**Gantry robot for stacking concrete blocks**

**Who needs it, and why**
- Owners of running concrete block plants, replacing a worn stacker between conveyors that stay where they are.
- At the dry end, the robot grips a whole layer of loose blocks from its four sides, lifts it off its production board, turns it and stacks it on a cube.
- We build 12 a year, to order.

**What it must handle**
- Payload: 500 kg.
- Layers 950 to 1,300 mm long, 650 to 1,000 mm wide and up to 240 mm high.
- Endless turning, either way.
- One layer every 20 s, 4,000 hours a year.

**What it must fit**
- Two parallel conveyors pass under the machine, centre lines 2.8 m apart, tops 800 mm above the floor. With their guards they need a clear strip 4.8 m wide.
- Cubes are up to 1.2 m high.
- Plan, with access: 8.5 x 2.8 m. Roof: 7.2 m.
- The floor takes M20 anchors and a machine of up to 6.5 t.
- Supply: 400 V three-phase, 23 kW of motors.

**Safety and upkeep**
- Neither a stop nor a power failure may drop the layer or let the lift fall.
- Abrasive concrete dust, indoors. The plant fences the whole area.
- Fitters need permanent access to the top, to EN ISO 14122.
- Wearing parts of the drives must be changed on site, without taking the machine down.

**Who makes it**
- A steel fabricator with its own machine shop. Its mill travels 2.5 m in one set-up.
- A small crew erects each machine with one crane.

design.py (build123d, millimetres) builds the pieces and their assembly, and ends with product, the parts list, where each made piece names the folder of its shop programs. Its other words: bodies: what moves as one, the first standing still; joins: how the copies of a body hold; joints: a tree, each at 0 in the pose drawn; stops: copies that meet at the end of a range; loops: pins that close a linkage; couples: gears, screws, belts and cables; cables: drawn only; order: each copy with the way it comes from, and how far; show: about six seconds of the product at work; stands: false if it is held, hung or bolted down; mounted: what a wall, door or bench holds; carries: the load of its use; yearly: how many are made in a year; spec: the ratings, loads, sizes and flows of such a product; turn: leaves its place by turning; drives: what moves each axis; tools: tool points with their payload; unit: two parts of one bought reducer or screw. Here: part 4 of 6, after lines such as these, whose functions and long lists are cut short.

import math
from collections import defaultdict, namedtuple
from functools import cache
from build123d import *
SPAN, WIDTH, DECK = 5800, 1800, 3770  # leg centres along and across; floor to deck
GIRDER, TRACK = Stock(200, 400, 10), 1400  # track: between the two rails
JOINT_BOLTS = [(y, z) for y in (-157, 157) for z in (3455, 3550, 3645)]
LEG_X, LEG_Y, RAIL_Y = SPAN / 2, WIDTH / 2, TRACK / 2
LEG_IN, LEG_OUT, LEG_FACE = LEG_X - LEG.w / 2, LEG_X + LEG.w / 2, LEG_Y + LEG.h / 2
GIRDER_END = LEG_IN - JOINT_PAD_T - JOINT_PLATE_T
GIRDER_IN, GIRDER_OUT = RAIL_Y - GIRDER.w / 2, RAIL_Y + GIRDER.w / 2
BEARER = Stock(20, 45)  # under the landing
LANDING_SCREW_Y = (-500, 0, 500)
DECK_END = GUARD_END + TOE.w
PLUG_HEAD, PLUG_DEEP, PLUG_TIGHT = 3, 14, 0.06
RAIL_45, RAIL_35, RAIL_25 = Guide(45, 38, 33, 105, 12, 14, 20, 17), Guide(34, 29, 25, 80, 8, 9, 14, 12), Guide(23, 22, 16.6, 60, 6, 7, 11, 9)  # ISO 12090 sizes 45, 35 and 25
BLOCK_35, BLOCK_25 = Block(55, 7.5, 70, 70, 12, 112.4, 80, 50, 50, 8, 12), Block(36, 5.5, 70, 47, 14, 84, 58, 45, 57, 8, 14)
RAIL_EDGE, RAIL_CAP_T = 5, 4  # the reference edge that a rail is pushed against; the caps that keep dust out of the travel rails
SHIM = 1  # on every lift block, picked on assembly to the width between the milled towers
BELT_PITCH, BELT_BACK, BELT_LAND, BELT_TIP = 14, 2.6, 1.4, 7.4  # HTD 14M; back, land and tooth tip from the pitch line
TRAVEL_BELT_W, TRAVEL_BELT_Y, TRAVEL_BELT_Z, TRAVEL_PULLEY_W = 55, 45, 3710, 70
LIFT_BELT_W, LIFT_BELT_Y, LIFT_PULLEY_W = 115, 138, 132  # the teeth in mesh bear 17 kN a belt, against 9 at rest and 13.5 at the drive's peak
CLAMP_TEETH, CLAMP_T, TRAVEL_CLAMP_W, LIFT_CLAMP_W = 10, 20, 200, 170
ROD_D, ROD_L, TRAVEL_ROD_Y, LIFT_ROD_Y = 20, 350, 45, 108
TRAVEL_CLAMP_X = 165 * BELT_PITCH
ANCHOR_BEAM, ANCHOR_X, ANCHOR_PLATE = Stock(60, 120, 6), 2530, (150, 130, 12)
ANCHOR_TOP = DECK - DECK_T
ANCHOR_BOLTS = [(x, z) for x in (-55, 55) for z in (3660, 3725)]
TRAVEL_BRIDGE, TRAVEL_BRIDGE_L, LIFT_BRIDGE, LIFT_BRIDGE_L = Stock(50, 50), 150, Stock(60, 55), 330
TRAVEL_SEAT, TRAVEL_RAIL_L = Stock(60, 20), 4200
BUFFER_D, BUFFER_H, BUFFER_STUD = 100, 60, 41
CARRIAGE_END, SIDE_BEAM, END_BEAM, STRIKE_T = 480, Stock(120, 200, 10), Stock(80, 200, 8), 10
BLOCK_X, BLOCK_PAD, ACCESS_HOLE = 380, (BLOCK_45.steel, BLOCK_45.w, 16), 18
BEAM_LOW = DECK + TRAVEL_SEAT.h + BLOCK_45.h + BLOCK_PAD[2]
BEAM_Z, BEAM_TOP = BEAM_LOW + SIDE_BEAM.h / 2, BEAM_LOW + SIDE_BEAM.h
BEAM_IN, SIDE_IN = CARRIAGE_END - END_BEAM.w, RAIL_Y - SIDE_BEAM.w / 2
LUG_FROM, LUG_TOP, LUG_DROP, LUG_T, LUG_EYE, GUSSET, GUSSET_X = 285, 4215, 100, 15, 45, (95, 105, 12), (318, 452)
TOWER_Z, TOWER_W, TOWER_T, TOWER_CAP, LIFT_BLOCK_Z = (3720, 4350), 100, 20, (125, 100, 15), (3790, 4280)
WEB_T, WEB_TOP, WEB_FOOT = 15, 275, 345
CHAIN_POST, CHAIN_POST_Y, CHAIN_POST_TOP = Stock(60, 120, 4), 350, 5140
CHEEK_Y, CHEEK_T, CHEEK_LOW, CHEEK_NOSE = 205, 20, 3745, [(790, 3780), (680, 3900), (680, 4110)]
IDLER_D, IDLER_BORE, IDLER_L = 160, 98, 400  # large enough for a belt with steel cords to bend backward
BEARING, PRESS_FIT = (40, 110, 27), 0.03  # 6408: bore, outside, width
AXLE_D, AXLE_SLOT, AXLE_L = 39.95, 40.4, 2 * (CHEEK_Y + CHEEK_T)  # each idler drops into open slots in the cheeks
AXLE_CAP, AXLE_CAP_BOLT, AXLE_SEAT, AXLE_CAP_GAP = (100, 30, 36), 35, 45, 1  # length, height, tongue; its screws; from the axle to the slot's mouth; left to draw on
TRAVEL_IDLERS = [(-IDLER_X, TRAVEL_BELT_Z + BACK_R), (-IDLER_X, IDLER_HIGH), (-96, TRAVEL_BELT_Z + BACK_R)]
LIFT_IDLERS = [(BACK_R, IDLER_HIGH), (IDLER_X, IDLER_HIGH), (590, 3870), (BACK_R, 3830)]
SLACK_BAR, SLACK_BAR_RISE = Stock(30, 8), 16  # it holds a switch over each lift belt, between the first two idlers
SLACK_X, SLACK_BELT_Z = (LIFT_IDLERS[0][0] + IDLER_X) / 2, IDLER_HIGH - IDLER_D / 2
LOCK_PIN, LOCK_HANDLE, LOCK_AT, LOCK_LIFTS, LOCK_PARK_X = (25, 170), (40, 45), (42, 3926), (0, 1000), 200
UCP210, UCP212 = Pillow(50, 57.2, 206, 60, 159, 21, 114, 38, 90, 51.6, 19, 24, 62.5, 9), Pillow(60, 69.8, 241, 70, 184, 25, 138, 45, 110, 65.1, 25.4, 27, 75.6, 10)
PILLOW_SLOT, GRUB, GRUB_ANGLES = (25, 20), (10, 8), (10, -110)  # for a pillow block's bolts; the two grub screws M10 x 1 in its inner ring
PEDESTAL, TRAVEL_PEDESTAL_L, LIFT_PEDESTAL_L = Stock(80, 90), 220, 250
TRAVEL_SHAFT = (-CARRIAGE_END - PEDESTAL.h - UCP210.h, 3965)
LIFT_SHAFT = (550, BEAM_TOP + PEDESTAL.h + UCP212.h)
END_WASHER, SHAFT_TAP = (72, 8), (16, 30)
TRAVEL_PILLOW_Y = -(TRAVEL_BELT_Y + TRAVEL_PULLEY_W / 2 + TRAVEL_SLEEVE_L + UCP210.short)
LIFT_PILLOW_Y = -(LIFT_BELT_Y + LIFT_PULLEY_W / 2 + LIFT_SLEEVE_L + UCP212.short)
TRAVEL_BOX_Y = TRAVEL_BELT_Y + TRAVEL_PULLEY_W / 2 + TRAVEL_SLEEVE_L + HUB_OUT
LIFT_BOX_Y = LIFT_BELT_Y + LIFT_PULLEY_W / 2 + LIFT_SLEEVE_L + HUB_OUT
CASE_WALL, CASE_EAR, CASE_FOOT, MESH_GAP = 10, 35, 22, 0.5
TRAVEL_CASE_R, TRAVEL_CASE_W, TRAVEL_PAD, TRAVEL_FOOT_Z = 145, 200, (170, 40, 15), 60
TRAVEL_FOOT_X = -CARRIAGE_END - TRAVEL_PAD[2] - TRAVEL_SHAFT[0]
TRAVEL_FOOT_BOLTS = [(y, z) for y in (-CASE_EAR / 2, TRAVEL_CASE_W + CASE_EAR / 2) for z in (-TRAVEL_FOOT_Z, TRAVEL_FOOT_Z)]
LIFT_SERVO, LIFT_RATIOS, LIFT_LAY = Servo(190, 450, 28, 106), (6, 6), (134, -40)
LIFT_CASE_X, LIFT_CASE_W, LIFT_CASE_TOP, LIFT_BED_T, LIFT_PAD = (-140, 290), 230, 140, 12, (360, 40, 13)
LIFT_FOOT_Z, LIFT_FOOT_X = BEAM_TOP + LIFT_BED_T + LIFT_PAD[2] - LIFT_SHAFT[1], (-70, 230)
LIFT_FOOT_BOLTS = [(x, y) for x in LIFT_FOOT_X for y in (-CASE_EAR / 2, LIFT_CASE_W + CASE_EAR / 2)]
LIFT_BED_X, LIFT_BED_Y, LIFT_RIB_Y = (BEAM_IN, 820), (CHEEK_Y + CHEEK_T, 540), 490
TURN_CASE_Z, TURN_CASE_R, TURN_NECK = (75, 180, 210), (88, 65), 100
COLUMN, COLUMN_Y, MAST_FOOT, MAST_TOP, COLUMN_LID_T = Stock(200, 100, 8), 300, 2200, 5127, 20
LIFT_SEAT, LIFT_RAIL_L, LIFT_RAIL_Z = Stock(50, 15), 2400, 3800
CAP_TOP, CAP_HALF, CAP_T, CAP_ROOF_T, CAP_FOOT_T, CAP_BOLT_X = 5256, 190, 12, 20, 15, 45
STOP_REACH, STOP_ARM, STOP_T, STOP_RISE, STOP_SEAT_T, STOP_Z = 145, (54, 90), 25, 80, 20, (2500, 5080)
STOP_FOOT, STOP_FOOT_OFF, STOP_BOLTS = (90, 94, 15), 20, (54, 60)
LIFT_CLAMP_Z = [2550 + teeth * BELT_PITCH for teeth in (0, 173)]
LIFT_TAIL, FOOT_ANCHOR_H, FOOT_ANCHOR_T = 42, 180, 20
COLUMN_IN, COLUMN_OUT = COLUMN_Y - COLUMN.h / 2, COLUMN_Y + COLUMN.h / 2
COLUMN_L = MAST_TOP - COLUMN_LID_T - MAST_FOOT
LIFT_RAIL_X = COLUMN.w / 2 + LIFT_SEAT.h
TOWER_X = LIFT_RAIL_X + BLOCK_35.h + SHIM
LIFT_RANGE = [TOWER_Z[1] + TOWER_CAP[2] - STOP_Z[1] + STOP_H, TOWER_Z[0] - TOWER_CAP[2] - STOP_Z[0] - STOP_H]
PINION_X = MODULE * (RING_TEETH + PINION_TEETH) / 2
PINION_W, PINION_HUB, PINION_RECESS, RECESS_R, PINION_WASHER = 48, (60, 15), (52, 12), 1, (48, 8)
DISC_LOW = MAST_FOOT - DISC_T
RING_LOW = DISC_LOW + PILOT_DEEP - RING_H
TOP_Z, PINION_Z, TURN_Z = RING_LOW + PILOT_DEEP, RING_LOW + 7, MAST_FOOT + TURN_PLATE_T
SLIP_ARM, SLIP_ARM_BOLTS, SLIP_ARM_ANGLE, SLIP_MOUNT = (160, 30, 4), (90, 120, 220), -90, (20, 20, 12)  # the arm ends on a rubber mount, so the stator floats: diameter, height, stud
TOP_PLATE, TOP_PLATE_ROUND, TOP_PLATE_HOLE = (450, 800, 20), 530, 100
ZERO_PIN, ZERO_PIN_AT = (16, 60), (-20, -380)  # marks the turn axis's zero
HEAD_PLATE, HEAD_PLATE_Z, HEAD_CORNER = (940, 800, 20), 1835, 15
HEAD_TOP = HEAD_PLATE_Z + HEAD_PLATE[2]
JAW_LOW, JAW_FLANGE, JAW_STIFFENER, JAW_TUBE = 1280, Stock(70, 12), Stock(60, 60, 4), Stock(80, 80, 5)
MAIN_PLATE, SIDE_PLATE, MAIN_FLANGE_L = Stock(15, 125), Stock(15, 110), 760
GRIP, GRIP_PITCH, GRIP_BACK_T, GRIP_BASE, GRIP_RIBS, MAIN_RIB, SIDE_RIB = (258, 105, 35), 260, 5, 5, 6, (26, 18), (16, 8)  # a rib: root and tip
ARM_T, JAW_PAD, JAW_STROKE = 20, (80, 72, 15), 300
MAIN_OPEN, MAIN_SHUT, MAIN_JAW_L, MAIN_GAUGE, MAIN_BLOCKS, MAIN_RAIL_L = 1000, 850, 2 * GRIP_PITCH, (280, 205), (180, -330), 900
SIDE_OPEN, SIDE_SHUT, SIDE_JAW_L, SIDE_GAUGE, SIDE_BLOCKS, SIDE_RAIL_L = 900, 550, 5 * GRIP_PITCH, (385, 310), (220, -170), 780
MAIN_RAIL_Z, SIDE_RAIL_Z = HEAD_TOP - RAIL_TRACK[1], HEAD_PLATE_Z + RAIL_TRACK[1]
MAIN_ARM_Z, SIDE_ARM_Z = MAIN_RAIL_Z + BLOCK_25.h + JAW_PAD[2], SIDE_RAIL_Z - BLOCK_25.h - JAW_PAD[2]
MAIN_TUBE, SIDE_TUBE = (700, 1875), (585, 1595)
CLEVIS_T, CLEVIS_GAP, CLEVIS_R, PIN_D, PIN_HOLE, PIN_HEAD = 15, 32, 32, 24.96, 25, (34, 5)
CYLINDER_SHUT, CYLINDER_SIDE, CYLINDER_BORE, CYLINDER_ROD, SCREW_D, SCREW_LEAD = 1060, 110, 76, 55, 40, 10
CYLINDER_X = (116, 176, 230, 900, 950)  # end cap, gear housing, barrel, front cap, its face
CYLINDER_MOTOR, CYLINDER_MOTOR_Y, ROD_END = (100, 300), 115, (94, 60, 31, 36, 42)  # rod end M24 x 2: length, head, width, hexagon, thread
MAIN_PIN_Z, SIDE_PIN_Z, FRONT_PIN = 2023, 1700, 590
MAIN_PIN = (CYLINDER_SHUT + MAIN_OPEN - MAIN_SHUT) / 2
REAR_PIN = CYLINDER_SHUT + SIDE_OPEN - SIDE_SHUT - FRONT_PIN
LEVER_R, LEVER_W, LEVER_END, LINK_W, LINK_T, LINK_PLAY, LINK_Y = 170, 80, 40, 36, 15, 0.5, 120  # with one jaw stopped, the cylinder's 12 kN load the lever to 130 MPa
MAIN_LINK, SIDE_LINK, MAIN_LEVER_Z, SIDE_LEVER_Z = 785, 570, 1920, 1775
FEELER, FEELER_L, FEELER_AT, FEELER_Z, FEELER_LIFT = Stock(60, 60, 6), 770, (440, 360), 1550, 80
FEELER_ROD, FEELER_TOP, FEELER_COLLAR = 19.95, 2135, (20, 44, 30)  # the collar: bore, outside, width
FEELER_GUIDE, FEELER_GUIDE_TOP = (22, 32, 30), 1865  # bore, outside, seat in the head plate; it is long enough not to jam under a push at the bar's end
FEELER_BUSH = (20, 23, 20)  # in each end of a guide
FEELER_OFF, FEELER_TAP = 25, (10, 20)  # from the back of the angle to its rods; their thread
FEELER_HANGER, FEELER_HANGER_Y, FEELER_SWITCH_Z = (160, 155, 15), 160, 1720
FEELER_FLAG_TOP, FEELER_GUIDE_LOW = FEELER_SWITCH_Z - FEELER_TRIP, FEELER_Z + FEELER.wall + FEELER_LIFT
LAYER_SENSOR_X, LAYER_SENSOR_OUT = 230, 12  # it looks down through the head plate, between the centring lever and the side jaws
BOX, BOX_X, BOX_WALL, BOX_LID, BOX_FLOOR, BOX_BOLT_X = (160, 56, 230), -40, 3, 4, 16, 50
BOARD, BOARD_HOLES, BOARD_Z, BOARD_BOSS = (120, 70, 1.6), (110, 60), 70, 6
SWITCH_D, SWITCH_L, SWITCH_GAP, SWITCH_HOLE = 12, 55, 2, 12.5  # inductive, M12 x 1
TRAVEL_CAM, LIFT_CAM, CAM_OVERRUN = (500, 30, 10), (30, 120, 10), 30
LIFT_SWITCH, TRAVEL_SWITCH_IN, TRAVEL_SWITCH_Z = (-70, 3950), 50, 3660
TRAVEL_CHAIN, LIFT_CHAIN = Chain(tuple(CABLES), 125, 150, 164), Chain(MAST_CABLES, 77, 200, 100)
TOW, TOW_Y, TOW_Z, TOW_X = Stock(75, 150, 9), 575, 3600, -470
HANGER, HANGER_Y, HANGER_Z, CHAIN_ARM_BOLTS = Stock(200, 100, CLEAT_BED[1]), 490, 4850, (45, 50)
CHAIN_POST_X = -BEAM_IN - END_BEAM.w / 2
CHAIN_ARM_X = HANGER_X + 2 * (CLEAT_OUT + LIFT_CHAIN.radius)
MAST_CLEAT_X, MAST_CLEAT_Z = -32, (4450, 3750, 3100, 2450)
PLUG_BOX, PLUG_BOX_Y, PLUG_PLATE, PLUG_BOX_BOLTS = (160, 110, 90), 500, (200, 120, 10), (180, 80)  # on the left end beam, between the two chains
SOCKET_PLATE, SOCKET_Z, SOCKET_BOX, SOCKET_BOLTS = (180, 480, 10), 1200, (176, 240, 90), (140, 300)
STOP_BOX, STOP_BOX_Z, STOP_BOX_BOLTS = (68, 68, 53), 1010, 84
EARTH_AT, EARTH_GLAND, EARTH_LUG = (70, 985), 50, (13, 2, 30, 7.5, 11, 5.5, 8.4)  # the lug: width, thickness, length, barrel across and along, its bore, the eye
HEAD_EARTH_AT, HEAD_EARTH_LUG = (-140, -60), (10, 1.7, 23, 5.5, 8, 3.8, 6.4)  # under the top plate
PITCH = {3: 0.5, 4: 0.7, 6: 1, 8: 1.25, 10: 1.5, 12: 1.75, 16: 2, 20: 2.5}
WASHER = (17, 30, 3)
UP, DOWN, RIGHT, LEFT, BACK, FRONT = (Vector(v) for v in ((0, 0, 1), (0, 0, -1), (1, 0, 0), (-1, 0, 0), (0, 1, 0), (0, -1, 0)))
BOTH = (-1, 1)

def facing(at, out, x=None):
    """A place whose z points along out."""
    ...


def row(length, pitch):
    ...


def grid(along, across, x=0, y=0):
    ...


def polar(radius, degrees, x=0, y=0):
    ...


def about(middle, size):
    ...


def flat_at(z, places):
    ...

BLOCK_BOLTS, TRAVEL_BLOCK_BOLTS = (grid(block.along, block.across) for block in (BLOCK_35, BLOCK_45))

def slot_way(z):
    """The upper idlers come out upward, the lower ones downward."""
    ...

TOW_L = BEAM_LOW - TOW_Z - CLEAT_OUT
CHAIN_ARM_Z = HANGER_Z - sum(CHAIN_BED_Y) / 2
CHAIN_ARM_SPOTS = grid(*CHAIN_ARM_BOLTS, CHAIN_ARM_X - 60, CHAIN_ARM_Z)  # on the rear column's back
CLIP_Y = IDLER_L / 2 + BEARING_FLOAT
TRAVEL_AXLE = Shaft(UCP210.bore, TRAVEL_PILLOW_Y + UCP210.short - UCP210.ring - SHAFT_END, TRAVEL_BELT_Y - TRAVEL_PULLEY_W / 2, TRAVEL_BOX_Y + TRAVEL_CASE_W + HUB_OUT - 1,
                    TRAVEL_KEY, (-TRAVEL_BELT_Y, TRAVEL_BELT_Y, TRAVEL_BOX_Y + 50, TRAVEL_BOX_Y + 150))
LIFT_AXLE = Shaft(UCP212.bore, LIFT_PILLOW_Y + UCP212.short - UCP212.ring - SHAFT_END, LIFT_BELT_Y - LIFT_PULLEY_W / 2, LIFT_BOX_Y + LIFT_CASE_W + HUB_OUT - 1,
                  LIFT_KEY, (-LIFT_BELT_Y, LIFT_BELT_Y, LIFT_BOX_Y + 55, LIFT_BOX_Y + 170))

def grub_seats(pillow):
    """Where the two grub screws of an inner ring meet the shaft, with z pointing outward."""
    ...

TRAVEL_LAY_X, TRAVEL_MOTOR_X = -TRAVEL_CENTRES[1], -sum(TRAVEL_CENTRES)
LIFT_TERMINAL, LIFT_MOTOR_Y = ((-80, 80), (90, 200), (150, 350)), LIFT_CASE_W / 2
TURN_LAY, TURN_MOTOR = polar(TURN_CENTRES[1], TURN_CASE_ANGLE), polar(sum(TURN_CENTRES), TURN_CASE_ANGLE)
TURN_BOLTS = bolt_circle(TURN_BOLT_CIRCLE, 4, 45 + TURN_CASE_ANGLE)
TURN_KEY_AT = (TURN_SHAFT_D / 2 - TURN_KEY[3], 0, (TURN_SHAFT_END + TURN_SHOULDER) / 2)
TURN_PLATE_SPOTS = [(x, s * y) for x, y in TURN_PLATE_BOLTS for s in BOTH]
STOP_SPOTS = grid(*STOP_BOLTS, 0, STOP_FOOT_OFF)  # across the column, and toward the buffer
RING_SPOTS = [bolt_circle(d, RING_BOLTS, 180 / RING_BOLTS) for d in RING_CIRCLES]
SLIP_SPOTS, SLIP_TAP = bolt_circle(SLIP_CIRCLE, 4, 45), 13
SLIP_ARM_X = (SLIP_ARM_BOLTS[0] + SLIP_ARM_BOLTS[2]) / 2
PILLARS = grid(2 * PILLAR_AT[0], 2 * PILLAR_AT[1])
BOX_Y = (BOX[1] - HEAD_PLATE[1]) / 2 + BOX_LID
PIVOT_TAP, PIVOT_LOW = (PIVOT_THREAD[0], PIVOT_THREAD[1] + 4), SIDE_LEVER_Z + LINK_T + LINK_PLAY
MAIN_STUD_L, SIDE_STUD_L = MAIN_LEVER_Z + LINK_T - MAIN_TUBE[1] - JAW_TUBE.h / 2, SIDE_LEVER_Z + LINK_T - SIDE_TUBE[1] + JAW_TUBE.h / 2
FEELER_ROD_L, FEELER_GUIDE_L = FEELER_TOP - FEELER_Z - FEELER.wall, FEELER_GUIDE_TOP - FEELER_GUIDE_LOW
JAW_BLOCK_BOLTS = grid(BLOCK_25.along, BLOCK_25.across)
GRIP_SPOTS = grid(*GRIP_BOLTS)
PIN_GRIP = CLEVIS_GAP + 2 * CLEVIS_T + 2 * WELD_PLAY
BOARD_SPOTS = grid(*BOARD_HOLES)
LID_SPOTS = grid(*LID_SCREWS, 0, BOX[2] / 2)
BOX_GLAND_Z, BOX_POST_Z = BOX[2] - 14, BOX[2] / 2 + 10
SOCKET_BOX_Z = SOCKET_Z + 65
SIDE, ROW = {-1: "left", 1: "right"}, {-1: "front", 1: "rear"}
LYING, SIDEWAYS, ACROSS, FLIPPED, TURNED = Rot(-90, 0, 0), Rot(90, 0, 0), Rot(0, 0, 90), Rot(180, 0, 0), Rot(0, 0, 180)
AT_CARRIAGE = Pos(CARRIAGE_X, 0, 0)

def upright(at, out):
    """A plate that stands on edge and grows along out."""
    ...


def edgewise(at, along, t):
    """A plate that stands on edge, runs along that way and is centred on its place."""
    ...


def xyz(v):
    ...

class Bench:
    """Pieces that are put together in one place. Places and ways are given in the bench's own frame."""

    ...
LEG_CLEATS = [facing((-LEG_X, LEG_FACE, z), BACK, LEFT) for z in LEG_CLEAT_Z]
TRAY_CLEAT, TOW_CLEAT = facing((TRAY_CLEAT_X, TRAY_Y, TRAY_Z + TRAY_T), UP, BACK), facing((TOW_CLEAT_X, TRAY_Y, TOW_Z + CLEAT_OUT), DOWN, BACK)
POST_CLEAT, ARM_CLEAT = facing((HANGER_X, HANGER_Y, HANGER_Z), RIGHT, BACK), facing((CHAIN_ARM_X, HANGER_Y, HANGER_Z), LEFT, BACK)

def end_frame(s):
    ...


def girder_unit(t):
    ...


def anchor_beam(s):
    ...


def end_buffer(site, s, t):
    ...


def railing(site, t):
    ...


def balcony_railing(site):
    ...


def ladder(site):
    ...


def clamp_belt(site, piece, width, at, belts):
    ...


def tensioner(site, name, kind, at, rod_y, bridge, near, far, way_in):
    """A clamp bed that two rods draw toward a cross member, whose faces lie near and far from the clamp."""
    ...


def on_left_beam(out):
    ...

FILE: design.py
def carriage_frame():
    frame, ends = Bench("carriage frame", "carriage", AT_CARRIAGE), {}
    front = frame.put("Front side beam", [(0, -RAIL_Y, BEAM_Z)])
    for s in BOTH:
        ends[s] = frame.put("End beam", [(s * (BEAM_IN + END_BEAM.w / 2), 0, BEAM_Z)], BACK, weld=front)
    sides = {-1: front, 1: frame.put("Rear side beam", [(0, RAIL_Y, BEAM_Z)], BACK, weld=ends[-1] + ends[1])}
    cheeks = [frame.put(f"{ROW[t].title()} cheek", [edgewise((0, t * (CHEEK_Y + CHEEK_T / 2), BEAM_Z), RIGHT, CHEEK_T)], DOWN, 400, weld=ends[-1] + ends[1]) for t in BOTH]
    frame.put("Slack switch bar", [(SLACK_X, 0, SLACK_BELT_Z + SLACK_BAR_RISE)], UP, 150, weld=cheeks[0] + cheeks[1])
    strikes, caps = {}, {}
    for s in BOTH:
        for t in BOTH:
            strikes[s, t] = frame.put("Strike plate", [upright((s * (CARRIAGE_END - STRIKE_T), t * RAIL_Y, BEAM_Z), RIGHT * s)], RIGHT * s, weld=sides[t])[0]
            frame.put("Block pad", [Pos(s * BLOCK_X, t * RAIL_Y, BEAM_LOW) * FLIPPED], DOWN, weld=sides[t])
            lug = frame.put("Lifting lug", [edgewise((s * BEAM_IN, t * (SIDE_IN - LUG_T / 2), BEAM_TOP), RIGHT * s, LUG_T)], UP, 150, weld=sides[t] + ends[s])
            frame.put("Gusset", [edgewise((s * x, t * SIDE_IN, BEAM_TOP), BACK * t, GUSSET[2]) for x in GUSSET_X], UP, 160, weld=sides[t] + lug)
            web = frame.put("Tower web", [edgewise((s * (TOWER_X + TOWER_T), t * COLUMN_Y, BEAM_Z), RIGHT * s, WEB_T)], LEFT * s, weld=ends[s])
            face = frame.put("Tower face", [upright((s * (TOWER_X + TOWER_T), t * COLUMN_Y, sum(TOWER_Z) / 2), LEFT * s)], LEFT * s, weld=web)
            for z, way in ((TOWER_Z[0] - TOWER_CAP[2], DOWN), (TOWER_Z[1], UP)):
                caps[s, t, way.Z] = frame.put("Tower cap", [(s * (TOWER_X + TOWER_CAP[0] / 2), t * COLUMN_Y, z)], way, weld=web + face)[0]
    frame.put("Travel pedestal", [facing((-CARRIAGE_END - PEDESTAL.h / 2, TRAVEL_PILLOW_Y, TRAVEL_SHAFT[1]), LEFT, UP)], LEFT, weld=ends[-1])
    frame.put("Travel gearbox pad", [facing((-CARRIAGE_END, y, TRAVEL_SHAFT[1]), LEFT, UP) for y in about(TRAVEL_BOX_Y + TRAVEL_CASE_W / 2, TRAVEL_CASE_W + CASE_EAR)], LEFT, weld=ends[-1])
    pedestal_bar = frame.put("Lift pedestal", [(LIFT_SHAFT[0], LIFT_PILLOW_Y, BEAM_TOP + PEDESTAL.h / 2)], UP, weld=ends[1])
    frame.put("Gusset", [Pos(CARRIAGE_END, LIFT_PILLOW_Y - GUSSET[2] / 2, BEAM_TOP) * LYING], RIGHT, 220, weld=ends[1] + pedestal_bar)
    bed = frame.put("Lift gearbox bed", [(LIFT_SHAFT[0], LIFT_BOX_Y, BEAM_TOP)], UP, weld=ends[1] + cheeks[1])
    pads = about(LIFT_BOX_Y + LIFT_CASE_W / 2, LIFT_CASE_W + CASE_EAR)
    frame.put("Lift gearbox pad", [(LIFT_SHAFT[0] + sum(LIFT_FOOT_X) / 2, y, BEAM_TOP + LIFT_BED_T) for y in pads], UP, weld=bed)
    frame.put("Bed rib", [edgewise((CARRIAGE_END, LIFT_RIB_Y, BEAM_TOP), RIGHT, WEB_T)], DOWN, weld=ends[1] + bed)
    top = CHAIN_POST_TOP - PLUG_HEAD
    mast_post = frame.put("Chain post", [(CHAIN_POST_X, CHAIN_POST_Y, (BEAM_TOP + top) / 2)], UP, weld=ends[-1])
    frame.put("Cable hanger", [POST_CLEAT * TURNED], RIGHT, weld=mast_post)
    frame.put("Plug plate", [on_left_beam(0)], LEFT, weld=ends[-1])
    tow = frame.put("Tow arm", [Pos(TOW_X, TOW_Y, BEAM_LOW - TOW_L / 2) * FLIPPED], DOWN, weld=ends[-1])
    frame.put("Chain bed", [TOW_CLEAT], DOWN, weld=tow)
    frame.chain_end(TOW_CLEAT, TOW_CLEAT, TRAVEL_CHAIN)
    frame.chain_end(POST_CLEAT, POST_CLEAT * TURNED, LIFT_CHAIN)
    frame.plug("Chain post plug", (CHAIN_POST_X, CHAIN_POST_Y, top), UP, mast_post)
    frame.put("Plug box", [on_left_beam(PLUG_PLATE[2])], LEFT)
    frame.screws(6, 12, LEFT, [(on_left_beam(PLUG_PLATE[2] + 4) * Pos(*at)).position for at in grid(*PLUG_BOX_BOLTS)], PLUG_BOX[2])
    frame.put("Locking pin", [(LOCK_PARK_X, RAIL_Y, BEAM_TOP)], UP, LOCK_PIN[1] + 5, rests=sides[1])
    return frame, strikes, caps


def idler_unit(bench, name, x, z):
    """It is built on its axle, and goes in or comes out whole, with the mast in place."""
    unit = Bench(name, name, bench.at * Pos(x, 0, z) * LYING)
    roller = unit.put("Idler", [(0, 0, 0)])
    for way in (UP, DOWN):
        at = facing(way * (IDLER_L / 2 - BEARING[2]), way)
        unit.step(unit.place("Bearing outer ring", [at], press=roller) + unit.place("Bearing inner ring", [at], "carriage"), way, 30)
    axle = unit.put("Idler axle", [(0, 0, 0)], UP, AXLE_L + 5, "carriage")
    for way in (UP, DOWN):
        unit.put("Axle circlip", [facing(way * CLIP_Y, way, RIGHT)], way, 30, "carriage", snap=axle)
    way = UP * slot_way(z)
    bench.take(unit, way, 260)
    bench.put("Axle cap", [edgewise((x, y, z), RIGHT, CHEEK_T) * Rot(0, 0, 90 - 90 * way.Z) for y in about(0, AXLE_L - CHEEK_T)], way, 130, clamp=axle)
    bench.screws(10, 50, way, flat_at(z + way.Z * (AXLE_SEAT + AXLE_CAP_GAP + AXLE_CAP[1]), grid(2 * AXLE_CAP_BOLT, AXLE_L - CHEEK_T, x)))
    bench.hinge(name, "carriage", (x, 0, z), BACK)
    return roller[0]


def gearmotor(bench, kind, link, case, lay, output, motor, output_body):
    """The eight pieces of a bought gearmotor; its lay shaft and rotor turn on the link that carries it."""
    name = kind.lower()
    copies = bench.place(f"{kind} gearbox", [case], link) + bench.place(f"{kind} output", [case * output], output_body)
    copies += bench.place(f"{kind} lay shaft", [case * lay], f"{name} lay shaft") + bench.place(f"{kind} rotor", [case * motor], f"{name} rotor")
    copies += [bench.place(f"{kind} {piece}", [case * motor], link)[0] for piece in ("motor", "stator", "brake", "encoder")]
    for joint, at in ((f"{name} lay shaft", case * lay), (f"{name} rotor", case * motor)):
        bench.hinge(joint, link, at.position, (at * Pos(UP)).position - at.position)
    return copies


def drive_unit(kind, shaft, centre, belt_y, pulley_w, pillow, pillow_at, box_y, lay, motor):
    """A pulley shaft with all that sits on it."""
    body = f"{kind.lower()} shaft"
    unit = Bench(f"{kind.lower()} drive", body, AT_CARRIAGE * Pos(centre[0], 0, centre[1]))
    key = lambda y: Pos(shaft.d / 2 - shaft.key[3], y, 0) * LYING
    unit.put(f"{kind} shaft", [LYING])
    for t, y in zip(BOTH, shaft.keys):
        unit.put(f"{kind} key", [key(y)], RIGHT, 20)
        unit.put(f"{kind} pulley", [Pos(0, y, 0) * LYING], BACK * t, 450)
        unit.put(f"{kind} sleeve", [facing((0, t * (belt_y + pulley_w / 2), 0), BACK * t)], BACK * t, 350)
    fixed = [unit.place(f"{kind} pillow {piece}", [pillow_at], "carriage")[0] for piece in ("block", "outer ring")]
    turning = unit.place(f"{kind} pillow inner ring", [pillow_at]) + unit.place(f"{kind} pillow grub screw", [pillow_at * seat * Pos(0, 0, GRUB[1]) for seat in grub_seats(pillow)])
    unit.step(fixed + turning, FRONT, 90)  # the grub screws come in the ring, and are run down last
    unit.put(f"{kind} key", [key(y) for y in shaft.keys[2:]], RIGHT, 20)
    unit.step(gearmotor(unit, kind, "carriage", Pos(0, box_y, 0), Pos(lay[0], 0, lay[1]) * LYING, LYING, motor, body), BACK, shaft.rear - box_y + 20)
    unit.put("Shaft washer", [Pos(0, shaft.rear + 1, 0) * LYING], BACK, 20)
    unit.screws(16, 35, BACK, [(0, shaft.rear + 1 + END_WASHER[1], 0)])
    unit.hinge(body, "carriage", (0, 0, 0), BACK)
    return unit


def bolt_pillow(bench, at, pillow, way):
    spots = [(at * Pos(s * pillow.bolts / 2, 0, pillow.foot)).position for s in BOTH]
    bench.put("Washer M16", [facing(spot, way) for spot in spots], way, 20)
    bench.screws(16, 50, way, [spot + way * WASHER[2] for spot in spots])


def proximity_switch(bench, face, back, near, t, piece="Proximity switch", tapped=False):
    """A switch in a wall that begins that far behind its face: a nut on each side, or one lock nut if the wall is tapped."""
    bench.put(piece, [facing(face, back)], back, near + t + 5)
    bench.put("Switch nut", [facing(Vector(face) + back * (near + t), back)], back, SWITCH_L - near - t + 2)
    if not tapped:
        bench.put("Switch nut", [facing(Vector(face) + back * near, -back)], -back, near + 2)


TRAVEL_SWITCH_X = TOW_X + TRAVEL_SWITCH_IN
TRAVEL_SWITCH_Y, LIFT_SWITCH_Y = GIRDER_IN - TRAVEL_CAM[2] - SWITCH_GAP, -COLUMN_IN + LIFT_CAM[2] + SWITCH_GAP


def carriage():
    bench = Bench("carriage", "carriage", AT_CARRIAGE)
    frame, strikes, caps = carriage_frame()
    bench.take(frame)
    proximity_switch(bench, (LIFT_SWITCH[0], LIFT_SWITCH_Y, LIFT_SWITCH[1]), BACK, -LIFT_SWITCH_Y - CHEEK_Y - CHEEK_T, CHEEK_T, "Limit switch")
    proximity_switch(bench, (TRAVEL_SWITCH_X, TRAVEL_SWITCH_Y, TRAVEL_SWITCH_Z), FRONT, TRAVEL_SWITCH_Y - TOW_Y, TOW.wall, "Limit switch")
    for t in BOTH:  # each sees the cords of its belt for as long as that is taut
        proximity_switch(bench, (SLACK_X, t * LIFT_BELT_Y, SLACK_BELT_Z + SWITCH_GAP), UP, SLACK_BAR_RISE - SWITCH_GAP, SLACK_BAR.h)
    idlers = {f"{kind} idler {k}": idler_unit(bench, f"{kind} idler {k}", x, z) for kind, spots in (("travel", TRAVEL_IDLERS), ("lift", LIFT_IDLERS)) for k, (x, z) in enumerate(spots, 1)}
    for s in BOTH:
        seats = [facing((s * LIFT_RAIL_X, t * COLUMN_Y, z), RIGHT * s, UP) for t in BOTH for z in LIFT_BLOCK_Z]
        bench.put("Runner shim", [seat * Pos(0, 0, BLOCK_35.h) for seat in seats], LEFT * s, 40)
        bench.put("Runner block", seats, LEFT * s, 40)
        bench.screws(8, 30, RIGHT * s, [(seat * Pos(u, v, BLOCK_35.h + SHIM + TOWER_T)).position for seat in seats for u, v in BLOCK_BOLTS], at_once=1)

    pillow = facing((UCP210.h, TRAVEL_PILLOW_Y, 0), LEFT, UP)
    bench.take(drive_unit("Travel", TRAVEL_AXLE, TRAVEL_SHAFT, TRAVEL_BELT_Y, TRAVEL_PULLEY_W, UCP210, pillow, TRAVEL_BOX_Y, (TRAVEL_LAY_X, 0), facing((TRAVEL_MOTOR_X, 0, 0), FRONT, RIGHT)), LEFT, 200)
    bolt_pillow(bench, Pos(TRAVEL_SHAFT[0], 0, TRAVEL_SHAFT[1]) * pillow, UCP210, LEFT)
    bench.screws(12, 35, LEFT, [(TRAVEL_SHAFT[0] + TRAVEL_FOOT_X - CASE_FOOT, TRAVEL_BOX_Y + y, TRAVEL_SHAFT[1] + z) for y, z in TRAVEL_FOOT_BOLTS])

    pillow = Pos(0, LIFT_PILLOW_Y, -UCP212.h)
    bench.take(drive_unit("Lift", LIFT_AXLE, LIFT_SHAFT, LIFT_BELT_Y, LIFT_PULLEY_W, UCP212, pillow, LIFT_BOX_Y, LIFT_LAY, upright((LIFT_CASE_X[1], LIFT_MOTOR_Y, LIFT_LAY[1]), RIGHT)), UP, 350)
    bolt_pillow(bench, Pos(LIFT_SHAFT[0], 0, LIFT_SHAFT[1]) * pillow, UCP212, UP)
    bench.screws(16, 40, UP, [(LIFT_SHAFT[0] + x, LIFT_BOX_Y + y, LIFT_SHAFT[1] + LIFT_FOOT_Z + CASE_FOOT) for x, y in LIFT_FOOT_BOLTS])
    return bench, strikes, caps, idlers


# ---------------------------------------------------------------- mast
def mast_unit():
    mast = Bench("mast", "mast", AT_CARRIAGE)
    disc, columns = mast.put("Foot disc", [(0, 0, DISC_LOW)]), []
    for t in BOTH:
        tube = mast.put(f"{ROW[t].title()} column", [(0, t * COLUMN_Y, MAST_FOOT + COLUMN_L / 2)], UP, weld=disc)
        mast.put("Column lid", [(0, t * COLUMN_Y, MAST_FOOT + COLUMN_L)], UP, weld=tube)
        for s in BOTH:
            mast.put("Lift rail seat", [facing((s * LIFT_RAIL_X, t * COLUMN_Y, LIFT_RAIL_Z), RIGHT * s, DOWN * s * t)], RIGHT * s, weld=tube)
        columns += tube
    mast.put("Foot anchor", [facing((BELT_BACK, 0, LIFT_CLAMP_Z[0]), RIGHT, UP)], RIGHT, 150, weld=columns)
    mast.put("Lift cam", [upright((LIFT_SWITCH[0], -COLUMN_IN, LIFT_SWITCH[1] - end + s * (LIFT_CAM[1] / 2 - CAM_OVERRUN)), BACK) for s, end in zip(BOTH, LIFT_RANGE)], BACK, weld=columns[:1])
    for lift in LOCK_LIFTS:
        mast.sleeve((LOCK_AT[0], COLUMN_Y, LOCK_AT[1] - lift), BACK, columns[1], "Lock sleeve", COLUMN.h)
    cleats = [facing((MAST_CLEAT_X, COLUMN_OUT, z), BACK, LEFT) for z in MAST_CLEAT_Z]
    mast.put("Mast cleat bed", cleats, BACK, weld=columns[1:])
    for seat in cleats:
        mast.cleat(seat, LIFT_CHAIN)
    for s in BOTH:
        for t in BOTH:
            mast.rail("Lift rail", RAIL_35, LIFT_RAIL_L, (s * LIFT_RAIL_X, t * COLUMN_Y, LIFT_RAIL_Z), RIGHT * s, UP, 30)
    return mast


def mast_cap(bench):
    cap = Bench("mast cap", "mast", AT_CARRIAGE)
    roof = cap.put("Cap roof", [(0, 0, CAP_TOP - CAP_ROOF_T)])
    sides = cap.put("Cap side", [edgewise((s * (COLUMN.w - CAP_T) / 2, 0, MAST_TOP), BACK, CAP_T) for s in BOTH], DOWN, weld=roof)
    cap.put("Cap foot", [(0, t * COLUMN_Y, MAST_TOP) for t in BOTH], DOWN, weld=sides)
    bench.take(cap, UP)
    bench.screws(16, 35, UP, flat_at(MAST_TOP + CAP_FOOT_T, grid(2 * CAP_BOLT_X, 2 * COLUMN_Y)), 100)


def mast_stop(bench, s, t, z, toward):
    """An elbow whose x points outward and whose y points toward the carriage."""
    at = facing((s * COLUMN.w / 2, t * COLUMN_Y, z), RIGHT.cross(UP) * s * toward, RIGHT * s)
    stop = Bench(f"{'lower' if toward > 0 else 'upper'} {ROW[t]} {SIDE[s]} stop", "mast", AT_CARRIAGE * at)
    foot = stop.put("Stop foot", [facing((0, STOP_FOOT_OFF, 0), RIGHT, UP)])
    elbow = stop.put("Stop elbow", [(STOP_FOOT[2], 0, -STOP_T / 2)], RIGHT, weld=foot)
    stop.put("Stop seat", [facing((STOP_REACH, STOP_RISE, 0), BACK)], BACK, weld=elbow)
    rubber = stop.put("Buffer", [facing((STOP_REACH, STOP_RISE + STOP_SEAT_T, 0), BACK)], BACK, BUFFER_STUD + 5)
    bench.take(stop, RIGHT * s)
    bench.screws(8, 25, RIGHT * s, [(at * Pos(STOP_FOOT[2], u, v)).position for v, u in STOP_SPOTS])
    return rubber[0]


def turning_unit(bench):
    at = [(0, 0, RING_LOW)]
    bench.step(bench.place("Slewing inner ring", at) + bench.place("Slewing outer ring", at, "head"), DOWN)
    bench.screws(12, 35, UP, flat_at(MAST_FOOT, RING_SPOTS[0]), 20, at_once=1)

    case, unit = Pos(PINION_X, 0, TURN_Z), Bench("turn drive", "pinion", AT_CARRIAGE)
    unit.step(gearmotor(unit, "Turn", "mast", case, Pos(*TURN_LAY), Pos(), Pos(*TURN_MOTOR, TURN_CASE_Z[2]), "pinion"))
    unit.put("Turn drive plate", [(PINION_X, 0, MAST_FOOT)], DOWN, body="mast")
    unit.screws(8, 30, DOWN, [(PINION_X + x, y, MAST_FOOT) for x, y in TURN_BOLTS], body="mast", kind="Countersunk screw")
    washer_z = PINION_Z + PINION_RECESS[1] - PINION_WASHER[1]
    unit.put("Pinion key", [case * Pos(TURN_KEY_AT)], RIGHT, 20)
    unit.put("Pinion", [(PINION_X, 0, PINION_Z)], DOWN)
    unit.put("Pinion washer", [(PINION_X, 0, washer_z)], DOWN, 30)
    unit.screws(10, 30, DOWN, [(PINION_X, 0, washer_z)], kind="Countersunk screw")
    bench.take(unit, [UP * 80, RIGHT * 200])
    bench.screws(10, 30, UP, [(PINION_X + x, y, TURN_Z) for x, y in TURN_PLATE_SPOTS], at_once=1)
    bench.hinge("pinion", "mast", (PINION_X, 0, PINION_Z), UP)

    top, under, at = Bench("top plate", "head", AT_CARRIAGE), TOP_Z - TOP_PLATE[2], [(0, 0, TOP_Z)]
    table = top.put("Top plate", [(0, 0, under)])
    top.put("Zero pin", [(*ZERO_PIN_AT, under)], UP, 30, press=table)
    top.step(top.place("Slip ring rotor", at) + top.place("Slip ring stator", at, "mast"), UP)
    top.screws(6, 30, DOWN, flat_at(under, SLIP_SPOTS))
    bench.take(top, DOWN, 120)
    bench.screws(12, 35, DOWN, flat_at(under, RING_SPOTS[1]), body="head")
    lug = Pos(*HEAD_EARTH_AT, under) * FLIPPED
    bench.put("Head earth lug", [lug], DOWN, 20, "head")
    bench.screws(6, 12, DOWN, [(lug * Pos(0, 0, HEAD_EARTH_LUG[1])).position], body="head")
    arm_z = MAST_FOOT + SLIP_MOUNT[1]
    bench.put("Slip ring mount", [(*polar(SLIP_ARM_BOLTS[2], SLIP_ARM_ANGLE), MAST_FOOT)], UP, 20)
    bench.put("Slip ring arm", [Rot(0, 0, SLIP_ARM_ANGLE) * Pos(SLIP_ARM_X, 0, arm_z)], UP, 40)
    bench.screws(6, 10, UP, flat_at(arm_z + SLIP_ARM[2], [polar(r, SLIP_ARM_ANGLE) for r in SLIP_ARM_BOLTS]), 30, at_once=1)


# ---------------------------------------------------------------- clamp
Pair = namedtuple("Pair", "kind opening bar length blocks tube arm_z lever_z link")
MAIN = Pair("Main", MAIN_OPEN, MAIN_PLATE, MAIN_JAW_L, MAIN_BLOCKS, MAIN_TUBE, MAIN_ARM_Z, MAIN_LEVER_Z, MAIN_LINK)
ACROSS_PAIR = Pair("Side", SIDE_OPEN, SIDE_PLATE, SIDE_JAW_L, SIDE_BLOCKS, SIDE_TUBE, SIDE_ARM_Z, SIDE_LEVER_Z, SIDE_LINK)
Jaw = namedtuple("Jaw", "pair turn gauge clevis pin")
JAWS = {"left": Jaw(MAIN, 180, MAIN_GAUGE[0], "Main", (MAIN_PIN, MAIN_PIN_Z)), "right": Jaw(MAIN, 0, MAIN_GAUGE[1], "Main", (MAIN_PIN, MAIN_PIN_Z)),
        "front": Jaw(ACROSS_PAIR, -90, SIDE_GAUGE[0], "Front", (FRONT_PIN, SIDE_PIN_Z)), "rear": Jaw(ACROSS_PAIR, 90, SIDE_GAUGE[1], "Rear", (REAR_PIN, SIDE_PIN_Z))}
LOOPS = []


def jaw_blocks(head, name):
    pair, turn, gauge, _, _ = JAWS[name]
    fit = head.on(f"{name} jaw", Rot(0, 0, turn))
    z, out = (MAIN_RAIL_Z, UP) if pair is MAIN else (SIDE_RAIL_Z, DOWN)
    seats = [facing((u, t * gauge, z), out, RIGHT) for u in pair.blocks for t in BOTH]
    for k, way in ((0, RIGHT), (2, LEFT)):
        fit.put("Jaw block", seats[k:k + 2], way, 400)
    return fit, seats


def jaw_unit(fit, seats, name):
    pair, turn, gauge, lugs, pin = JAWS[name]
    body, steel, top, on_top = f"{name} jaw", pair.opening / 2 + GRIP[2], JAW_LOW + pair.bar.h, pair is MAIN
    jaw, back, toward = Bench(body, body, AT_CARRIAGE * Rot(0, 0, turn)), steel + pair.bar.w, DOWN if on_top else UP
    tube = jaw.put(f"{name.title()} jaw tube", [(pair.tube[0], 0, pair.tube[1])])
    arms = feet = [jaw.put(f"{pair.kind} jaw arm", [edgewise((0, t * gauge, JAW_LOW), RIGHT, ARM_T)], BACK * t, weld=tube)[0] for t in BOTH]
    if on_top:
        feet = [jaw.put("Main jaw toe", [edgewise((0, t * (gauge - ARM_T), JAW_LOW), RIGHT, ARM_T)], DOWN, 150, weld=[arm])[0] for t, arm in zip(BOTH, arms)]
    flange = jaw.put(f"{pair.kind} jaw flange", [(steel + JAW_FLANGE.w / 2, 0, top)], LEFT, 150, weld=feet)
    bar = jaw.put(f"{pair.kind} jaw plate", [(back - pair.bar.w / 2, 0, JAW_LOW + pair.bar.h / 2)], LEFT, weld=feet + flange)
    jaw.put(f"{name.title()} jaw stiffener", [(back + JAW_STIFFENER.w / 2, 0, top - JAW_STIFFENER.h / 2)], DOWN, 120, weld=feet + bar)
    for t, arm in zip(BOTH, arms):
        jaw.put("Jaw pad", [facing((u, t * gauge, pair.arm_z), toward, RIGHT) for u in pair.blocks], toward, 40, weld=[arm])
    jaw.put(f"{lugs} clevis", [edgewise((pin[0], t * (CLEVIS_GAP + CLEVIS_T) / 2, pin[1]), RIGHT, CLEVIS_T) for t in BOTH], UP, weld=tube)
    jaw.put(f"{pair.kind} link stud", [(pair.tube[0], LINK_Y, pair.lever_z + LINK_T - (MAIN_STUD_L if on_top else SIDE_STUD_L))], UP, weld=tube)
    pads = [facing((steel, y, JAW_LOW + GRIP[1] / 2), LEFT, BACK) for y in row(pair.length, GRIP_PITCH)]
    for k, at in enumerate(pads, 1):
        pad = Bench(f"{name} pad {k}", body, jaw.at * at)
        pad.put(f"{pair.kind} grip", [Pos()], UP, 40, overmould=pad.put("Grip back", [Pos()]))
        jaw.take(pad, LEFT, 40)
    jaw.screws(8, 16, LEFT, [(at * Pos(*spot, GRIP_BACK_T)).position for at in pads for spot in GRIP_SPOTS], GRIP[2])
    fit.take(jaw, [-toward * 5, RIGHT * 1100] if on_top else DOWN, 400)
    fit.screws(8, 25, -toward, [(seat * Pos(u, v, BLOCK_25.h + JAW_PAD[2])).position for seat in seats for u, v in JAW_BLOCK_BOLTS])


def centring(head, pair, names):
    """A lever on the head's axis and two equal links, which keep a pair of jaws symmetric."""
    kind, (u, _), on_top = pair.kind.lower(), pair.tube, pair is MAIN
    reach = math.hypot(u, LINK_Y)
    angle = math.degrees(math.atan2(LINK_Y, u) + math.acos((reach ** 2 + LEVER_R ** 2 - pair.link ** 2) / (2 * reach * LEVER_R)))
    lever, link_z = f"{kind} lever", pair.lever_z + LINK_T + LINK_PLAY
    unit = Bench(f"{kind} linkage", lever, AT_CARRIAGE * Rot(0, 0, JAWS[names[1]].turn))
    bar = unit.put("Centring lever", [Pos(0, 0, pair.lever_z) * Rot(0, 0, angle)])
    unit.put("Link bush", [(0, 0, pair.lever_z)], UP, 30, press=bar)
    unit.hinge(lever, "head", (0, 0, pair.lever_z), UP)
    studs = []
    for s, name in zip(BOTH, names):
        body, pin, end = f"{name} link", Vector(*polar(s * LEVER_R, angle), link_z), Vector(s * u, s * LINK_Y, link_z)
        link = Bench(body, body, unit.at)
        strap = link.put(f"{pair.kind} link", [facing((pin + end) / 2, UP, end - pin)])
        link.put("Link bush", [pin, end], UP, 30, press=strap)
        unit.take(link, UP, 40)
        unit.put("Shoulder screw", [pin + UP * (LINK_T + LINK_PLAY)], UP, 45)
        unit.hinge(body, lever, pin, UP)
        LOOPS.append({"between": [body, f"{name} jaw"], "at": unit.point(end), "axis": [0, 0, 1]})
        studs.append((f"{name} jaw", Vector(unit.point(end)) - AT_CARRIAGE.position + UP * (LINK_T + LINK_PLAY)))
    head.take(unit, UP if on_top else DOWN, 250)
    head.put("Pivot screw", [(0, 0, link_z) if on_top else Pos(0, 0, pair.lever_z - LINK_PLAY) * FLIPPED], UP if on_top else DOWN, 50)
    return studs


def servo_cylinder(head, names, stroke, way):
    """It floats between the pins of two jaws: its case goes with the first and its rod with the second."""
    first, second = (JAWS[name] for name in names)
    bodies, kind = [f"{name} jaw" for name in names], first.pair.kind.lower()
    eye = Rot(0, 0, second.turn) * Pos(-first.pin[0], 0, first.pin[1])
    unit = Bench(f"{kind} cylinder", bodies[0], AT_CARRIAGE * eye)
    unit.step(unit.place("Servo cylinder", [Pos()]) + unit.place("Ball screw", [Pos()], f"{kind} screw") + unit.place("Cylinder rod", [(stroke, 0, 0)], bodies[1]))
    unit.hinge(f"{kind} screw", bodies[0], (CYLINDER_X[1], 0, 0), RIGHT)
    ends = (Pos(), Pos(CYLINDER_SHUT + stroke, 0, 0) * Rot(0, 0, 180))
    for piece, at, body, out in zip(("Case eye", "Rod end"), ends, bodies, (LEFT, RIGHT)):
        unit.put("Jam nut", [at * facing((ROD_END[0], 0, 0), RIGHT, BACK)], out, 55, body)
        unit.put(piece, [at], out, 50, body)
    head.take(unit, way, 300)
    return [head.on(body, eye * at) for at, body in zip(ends, bodies)]


def pin_up(head, studs, eyes):
    for body, at in studs:
        head.put("Shoulder screw", [at], UP, 45, body)
    for fit in eyes:
        start = CLEVIS_GAP / 2 + CLEVIS_T
        pin = fit.put("Clevis pin", [facing((0, start, 0), FRONT)], BACK, PIN_GRIP + 12)
        fit.put("Pin circlip", [facing((0, start - PIN_GRIP, 0), FRONT, UP)], FRONT, 15, snap=pin)
        fit.screws(6, 16, UP, [(0, s * (start - CLEVIS_T / 2), PIN_D / 2 + 16) for s in BOTH], 5, kind="Set screw")

def clamp_unit():
    head, weldment = Bench("clamp", "head", AT_CARRIAGE), Bench("head plate", "head", AT_CARRIAGE)
    table, edge = weldment.put("Head plate", [(0, 0, HEAD_PLATE_Z)]), HEAD_PLATE[0] / 2
    weldment.put("Lever pivot", [(0, 0, PIVOT_LOW)], UP, weld=table)
    for s in BOTH:
        weldment.put("Switch hanger", [upright((s * edge, s * FEELER_HANGER_Y, HEAD_TOP - FEELER_HANGER[1] / 2), RIGHT * s)], RIGHT * s, weld=table)
    head.take(weldment)
    for s in BOTH:
        for y, x in zip(MAIN_GAUGE, SIDE_GAUGE):
            head.rail("Main jaw rail", RAIL_25, MAIN_RAIL_L, (0, s * y, MAIN_RAIL_Z), UP, RIGHT, 25)
            head.rail("Side jaw rail", RAIL_25, SIDE_RAIL_L, (s * x, 0, SIDE_RAIL_Z), DOWN, BACK, 25)
        face = FEELER_AT[0] + FEELER_OFF + SWITCH_GAP
        proximity_switch(head, (s * face, s * FEELER_HANGER_Y, FEELER_SWITCH_Z), RIGHT * s, edge - face, FEELER_HANGER[2], tapped=True)
    proximity_switch(head, (LAYER_SENSOR_X, 0, HEAD_PLATE_Z - LAYER_SENSOR_OUT), UP, LAYER_SENSOR_OUT, HEAD_PLATE[2], "Layer sensor")
    guides = []
    for k, at in enumerate(grid(2 * FEELER_AT[0], 2 * FEELER_AT[1]), 1):
        unit = Bench(f"feeler guide {k}", "head", AT_CARRIAGE * Pos(*at, FEELER_GUIDE_LOW))
        guides += unit.put("Feeler guide", [Pos()], press=table)
        for z, way in ((0, DOWN), (FEELER_GUIDE_L - FEELER_BUSH[2], UP)):
            unit.put("Feeler bush", [(0, 0, z)], way, 25, press=guides[-1:])
        head.take(unit, DOWN, 40)
    head.put("Pillar", flat_at(HEAD_TOP, PILLARS), UP)
    head.screws(16, 45, DOWN, flat_at(HEAD_PLATE_Z, PILLARS))

    box, back = Bench("junction box", "head", AT_CARRIAGE * Pos(BOX_X, BOX_Y, HEAD_TOP)), BOX[1] / 2 - BOX_WALL - BOARD_BOSS
    box.put("Junction box", [Pos()])
    box.put("Sensor board", [upright((0, back, BOARD_Z), FRONT)], FRONT, 70)
    box.screws(3, 8, FRONT, [(x, back - BOARD[2], BOARD_Z + z) for x, z in BOARD_SPOTS], 50)
    box.put("Junction box lid", [upright((0, -BOX[1] / 2, BOX[2] / 2), FRONT)], FRONT, 20)
    box.screws(6, 16, FRONT, [(0, -BOX[1] / 2 - BOX_LID, BOX_POST_Z)])
    box.screws(4, 12, FRONT, [(x, -BOX[1] / 2 - BOX_LID, z) for x, z in LID_SPOTS])
    head.take(box, UP, 250)
    head.screws(6, 30, DOWN, [(BOX_X + s * BOX_BOLT_X, BOX_Y, HEAD_PLATE_Z) for s in BOTH])

    blocks, under, over = {name: jaw_blocks(head, name) for name in JAWS}, ("front", "rear"), ("left", "right")
    loose = centring(head, ACROSS_PAIR, under), servo_cylinder(head, under, SIDE_OPEN - SIDE_SHUT, DOWN)
    for name in under:
        jaw_unit(*blocks[name], name)
    pin_up(head, *loose)
    for name in over:
        jaw_unit(*blocks[name], name)
    pin_up(head, centring(head, MAIN, over), servo_cylinder(head, over, MAIN_OPEN - MAIN_SHUT, UP))

    feelers = {}
    for s in BOTH:
        body = f"{SIDE[s]} feeler"
        bar, spots = Bench(body, body, AT_CARRIAGE), [(s * FEELER_AT[0], t * FEELER_AT[1]) for t in BOTH]
        angle = bar.put("Feeler bar", [Pos(s * (FEELER_AT[0] + FEELER_OFF), 0, FEELER_Z) * Rot(0, 0, 90 + 90 * s)])
        flag = (s * (FEELER_AT[0] + FEELER_OFF), s * FEELER_HANGER_Y, (FEELER_Z + FEELER.h + FEELER_FLAG_TOP) / 2)
        bar.put("Feeler flag", [upright(flag, LEFT * s)], UP, weld=angle)
        bar.put("Feeler rod", [Pos(*at, FEELER_TOP) * FLIPPED for at in spots], UP, FEELER.h)
        bar.screws(10, 20, DOWN, flat_at(FEELER_Z, spots))
        head.take(bar, DOWN, FEELER_TOP - JAW_LOW + 10)
        collars = head.put("Feeler collar", [Pos(*at, FEELER_GUIDE_TOP) * Rot(0, 0, 90 - 90 * s) for at in spots], UP, FEELER_TOP - FEELER_GUIDE_TOP + 5, body)
        head.screws(6, 12, RIGHT * s, [(x + s * (FEELER_ROD / 2 + 12), y, FEELER_GUIDE_TOP + FEELER_COLLAR[2] / 2) for x, y in spots], body=body, kind="Set screw")
        feelers[body] = (collars[0], angle[0], guides[s + 1])
    return head, feelers


# ---------------------------------------------------------------- on site
site, FEET = Bench("site", "frame"), []
for s in BOTH:
    unit, feet = end_frame(s)
    site.take(unit, None if s < 0 else RIGHT)
    FEET += feet
for t in BOTH:
    site.take(girder_unit(t), UP, 500)
    for s in BOTH:
        site.screws(20, 40, LEFT * s, [(s * GIRDER_END, t * RAIL_Y + y, z) for y, z in JOINT_BOLTS], at_once=3)
for s in BOTH:
    site.take(anchor_beam(s), UP, 200)
    for t in BOTH:
        site.screws(10, 25, FRONT * t, [(s * ANCHOR_X + x, t * (GIRDER_IN - ANCHOR_PLATE[2]), z) for x, z in ANCHOR_BOLTS])
for t in BOTH:
    track = site.rail("Travel rail", RAIL_45, TRAVEL_RAIL_L, (0, t * RAIL_Y, DECK + TRAVEL_SEAT.h), UP, RIGHT, 35)
    site.put("Rail cap", [(x, t * RAIL_Y, DECK + TRAVEL_SEAT.h + RAIL_45.h - RAIL_CAP_T) for x in row(TRAVEL_RAIL_L, RAIL_45.pitch)], UP, 10, press=track)

moving = site.on("carriage", AT_CARRIAGE)
for s in BOTH:
    moving.put("Travel block", [(s * BLOCK_X, t * RAIL_Y, DECK + TRAVEL_SEAT.h) for t in BOTH], RIGHT * s, TRAVEL_RAIL_L / 2 - 100)
unit, STRIKES, TOWER_CAPS, IDLERS = carriage()
moving.take(unit, UP, 400)
moving.screws(10, 40, UP, [(x + u, y + v, BEAM_LOW + SIDE_BEAM.wall) for x, y in grid(2 * BLOCK_X, TRACK) for u, v in TRAVEL_BLOCK_BOLTS], SIDE_BEAM.h)
END_BUFFERS = {(s, t): end_buffer(site, s, t) for s in BOTH for t in BOTH}

travel_ends = [Pos(s * TRAVEL_CLAMP_X, 0, TRAVEL_BELT_Z) * Rot(0, 0, 90 - 90 * s) for s in BOTH]
for s, at in zip(BOTH, travel_ends):
    near = ANCHOR_X - ANCHOR_BEAM.w / 2 - TRAVEL_CLAMP_X
    tensioner(site, f"{SIDE[s]} tensioner", "Travel", at, TRAVEL_ROD_Y, TRAVEL_BRIDGE, near, near + ANCHOR_BEAM.w, [LEFT * s * 270, UP * 100])
belts = site.put("Travel belt", [Pos(0, t * TRAVEL_BELT_Y, TRAVEL_BELT_Z) * SIDEWAYS for t in BOTH], "threaded")
moving.put("Travel belt loop", [Pos(0, t * TRAVEL_BELT_Y, BEAM_Z) * SIDEWAYS for t in BOTH], "threaded")
for at in travel_ends:
    clamp_belt(site, "Belt clamp", TRAVEL_CLAMP_W, at, belts)

moving = site.on("mast", AT_CARRIAGE)
moving.take(mast_unit(), [DOWN * 1500, RIGHT * 10])  # it hangs in a crane until its belts hold it; for a change of belts it rests on its upper stops
mast_cap(moving)
moving.put("Chain arm", [Pos(CHAIN_ARM_X, COLUMN_OUT, CHAIN_ARM_Z) * ACROSS], BACK)
moving.screws(8, 20, BACK, [(x, COLUMN_OUT + HANGER.wall, z) for x, z in CHAIN_ARM_SPOTS])
moving.chain_end(ARM_CLEAT, ARM_CLEAT, LIFT_CHAIN)
MAST_STOPS = {(s, t, toward): mast_stop(moving, s, t, z, toward) for s in BOTH for t in BOTH for z, toward in zip(STOP_Z, (1, -1))}
lift_ends = [facing((0, 0, z), RIGHT, UP) for z in LIFT_CLAMP_Z]
tensioner(moving, "lift tensioner", "Lift", lift_ends[1], LIFT_ROD_Y, LIFT_BRIDGE, CAP_TOP - CAP_ROOF_T - LIFT_CLAMP_Z[1], CAP_TOP - LIFT_CLAMP_Z[1], [DOWN * 330, RIGHT * 200])
belts = moving.put("Lift belt", [facing((0, t * LIFT_BELT_Y, (sum(LIFT_CLAMP_Z) - LIFT_TAIL) / 2), FRONT, DOWN) for t in BOTH], "threaded")
moving.put("Lift belt loop", [Pos(0, t * LIFT_BELT_Y, BEAM_Z) * SIDEWAYS for t in BOTH], "threaded", body="carriage")
for at in lift_ends:
    for t, strand in zip(BOTH, belts):
        clamp_belt(moving, "Lift belt clamp", LIFT_CLAMP_W, at * Pos(0, -t * LIFT_BELT_Y), [strand])

turning_unit(moving)
unit, FEELERS = clamp_unit()
moving.take(unit, DOWN, 300)
moving.screws(16, 45, UP, flat_at(TOP_Z, PILLARS), body="head")

site.put("Landing plate", [(ANCHOR_X, 0, ANCHOR_TOP)], UP)
site.screws(8, 20, UP, [(DECK_END - BEARER.w / 2, y, DECK) for y in LANDING_SCREW_Y])
for t in BOTH:
    railing(site, t)
balcony_railing(site)
ladder(site)
on_socket_plate = lambda z, out=0: upright((-LEG_X, LEG_FACE + SOCKET_PLATE[2] + out, z), BACK)
site.put("Connector box", [on_socket_plate(SOCKET_BOX_Z)], BACK)
site.put("Stop button", [on_socket_plate(STOP_BOX_Z)], BACK)
site.screws(6, 12, BACK, [(on_socket_plate(SOCKET_BOX_Z, 4) * Pos(*at)).position for at in grid(*SOCKET_BOLTS)], SOCKET_BOX[2])
site.screws(6, 12, BACK, [(on_socket_plate(STOP_BOX_Z, 4) * Pos(s * STOP_BOX_BOLTS / 2, 0)).position for s in BOTH], STOP_BOX[2])
site.put("Earth lug", [on_socket_plate(EARTH_AT[1]) * Pos(EARTH_AT[0], 0) * ACROSS], BACK, 20)
site.screws(8, 10, BACK, [(on_socket_plate(EARTH_AT[1], EARTH_LUG[1]) * Pos(EARTH_AT[0], 0)).position])
for seat in LEG_CLEATS:
    site.cleat(seat)


# ================================================================ pieces
S235, S355, C45, CRMO = "mild steel S235", "structural steel S355", "steel C45", "alloy steel 42CrMo4"
GREY, YELLOW, OCHRE, TAN, WHITE, BEIGE = "#76817c paint", "#ffc60a paint", "#e0ac05 paint", "#ab9880 paint", "#e4e4dc paint", "#cfc8bc paint"
RED, DARK_RED, BLACK, GREEN, BLUE, ZINC, BRIGHT = "#c8242c paint", "#8f2f35 paint", "#1c1c1e paint", "#2f7d4f paint", "#0a5f96 paint", "zinc steel", "bright steel"


def made(material, finish, *names):
    return {name: {"folder": name.lower().replace(" ", "_"), "material": material, "finish": finish} for name in names}


def bought(name, finish, grams, material="steel", **more):
    return {"bought": name, "material": material, "finish": finish, "grams": grams, **more}


def threads(m, depth, way, places, male=False, pitch=None):
    return [{"male": male, "d": m, "pitch": pitch or PITCH[m], "from": xyz(at), "to": xyz(Vector(at) + way * depth)} for at in places]


def pillow_pieces(kind, pillow, name, grams):
    pieces = zip(("block", "outer ring", "inner ring"), (GREEN, BRIGHT, BRIGHT), grams, ("cast iron", "bearing steel 100Cr6 with rubber seals", "bearing steel 100Cr6"))
    entries, wall = {f"{kind} pillow {piece}": bought(name, *looks) for piece, *looks in pieces}, (pillow.rim - pillow.bore) / 2
    spans = [((seat * Pos(0, 0, wall)).position, seat.position) for seat in grub_seats(pillow)]
    entries[f"{kind} pillow inner ring"]["threads"] = [thread for mouth, foot in spans for thread in threads(GRUB[0], wall, (foot - mouth) / wall, [mouth], pitch=1)]
    return entries | {f"{kind} pillow grub screw": bought(name, "blackened steel", 3.5, threads=threads(*GRUB, DOWN, [(0, 0, 0)], True, 1))}


def gearmotor_pieces(kind, name, kg, case_threads=(), output_threads=()):
    pieces = zip(("gearbox", "output", "lay shaft", "motor", "stator", "rotor", "brake", "encoder"), (RED, BRIGHT, BRIGHT, RED, "copper", BRIGHT, "blackened steel", "black plastic"), kg)
    entries = {f"{kind} {piece}": bought(name, finish, 1000 * mass) for piece, finish, mass in pieces}
    for piece, tapped in (("gearbox", case_threads), ("output", output_threads)):
        if tapped:
            entries[f"{kind} {piece}"]["threads"] = tapped
    return entries


def belt(width, length, part):
    return bought(f"open-ended toothed belt HTD 14M-{width} with high-flex steel cords, its {part}", "#e8c820 plastic", round(0.0107 * width * length), "rubber", flexible=True)


STANDARDS = {"Screw": "ISO4762", "Countersunk screw": "ISO10642", "Set screw": "ISO4026", "Nut": "ISO4032", "Washer": "ISO7089"}
CYLINDER, SLEWING_RING = "servo cylinder 10 kN, stroke 600, ball screw 40 x 10, rod keyed against turning, motor 400 V 2 kW with brake, encoder and thermal protector", "four-point slewing ring 550 x 380 x 60, 108 outer teeth, module 5"
SLIP_RING, JUNCTION_BOX = "pancake slip ring 280 x 74 with three sockets, 8 x 400 V 16 A, earth, 14 x 24 V 2 A and two shielded data pairs", "cast junction box 160 x 56 x 230 with four glands, IP65"
PIECES = {
    **made(S355, GREY, "Leg", "Tie", "Cross beam", "Girder", "Girder pad", "Girder end", "Travel rail seat", "Anchor beam", "Chain post", "Post tab", "Landing tab", "Balcony joist", "Buffer pad", "Buffer foot"),
    **made(S235, GREY, "Base plate", "Leg cap", "Anchor beam end", "Deck panel", "Deck bracket", "Leg bracket", "Balcony bracket", "Balcony trimmer", "Rod sleeve", "Cleat bed",
           "Balcony plate", "Landing bearer", "Landing plate", "Ladder lug", "Socket plate", "Cable tray", "Travel cam", "Chain bed", "Cable hanger"),
    **made(S235, YELLOW, "Post", "Post sleeve", "Splice post", "Return post", "Hand rail", "Knee rail", "Toe board", "Landing hand rail", "Landing knee rail", "Landing toe board", "Balcony hand rail",
           "Return hand rail", "Balcony knee rail", "Corner knee rail", "Return knee rail", "Balcony toe board", "Return toe board", "Front stile", "Rear stile", "Rung", "Ladder spacer", "Cage hoop", "Cage strap"),
    **made(S355, BLACK, "Buffer post", "Stop foot", "Stop elbow", "Stop seat", "Lift bridge"),
    **made(S355, ZINC, "Belt clamp", "Lift belt clamp", "Axle cap", "Travel bridge", "Travel clamp bed", "Lift clamp bed", "Travel clamp lug", "Lift clamp lug", "Slip ring arm", "Centring lever", "Main link", "Side link"),
    **made(S355, TAN, "Front side beam", "Rear side beam", "Strike plate", "End beam", "Block pad", "Lifting lug", "Gusset", "Tower face", "Tower web", "Tower cap", "Front cheek", "Rear cheek",
           "Travel pedestal", "Lift pedestal", "Travel gearbox pad", "Lift gearbox bed", "Lift gearbox pad", "Bed rib", "Slack switch bar", "Plug plate", "Tow arm"),
    **made(C45, ZINC, "Idler", "Idler axle", "Travel sleeve", "Lift sleeve", "Shaft washer", "Pinion washer", "Pillar", "Clevis pin", "Feeler rod", "Feeler collar"),
    **made(CRMO, BRIGHT, "Travel shaft", "Lift shaft", "Pinion"),
    **made(S355, WHITE, "Front column", "Rear column", "Column lid", "Lift rail seat", "Foot disc", "Foot anchor", "Cap side", "Cap foot", "Cap roof", "Lift cam",
           "Lock sleeve", "Mast cleat bed", "Chain arm", "Turn drive plate"),
    **made(S355, BEIGE, "Top plate", "Head plate", "Lever pivot", "Feeler guide"),
    **made(S235, BLUE, "Switch hanger"),
    **made(S235, ZINC, "Feeler bar", "Feeler flag", "Cable cleat", "Mast cleat"),
    **made(S235, BRIGHT, "Clamp spacer", "Grip back"),
    **made("steel DC01", BRIGHT, "Runner shim"),
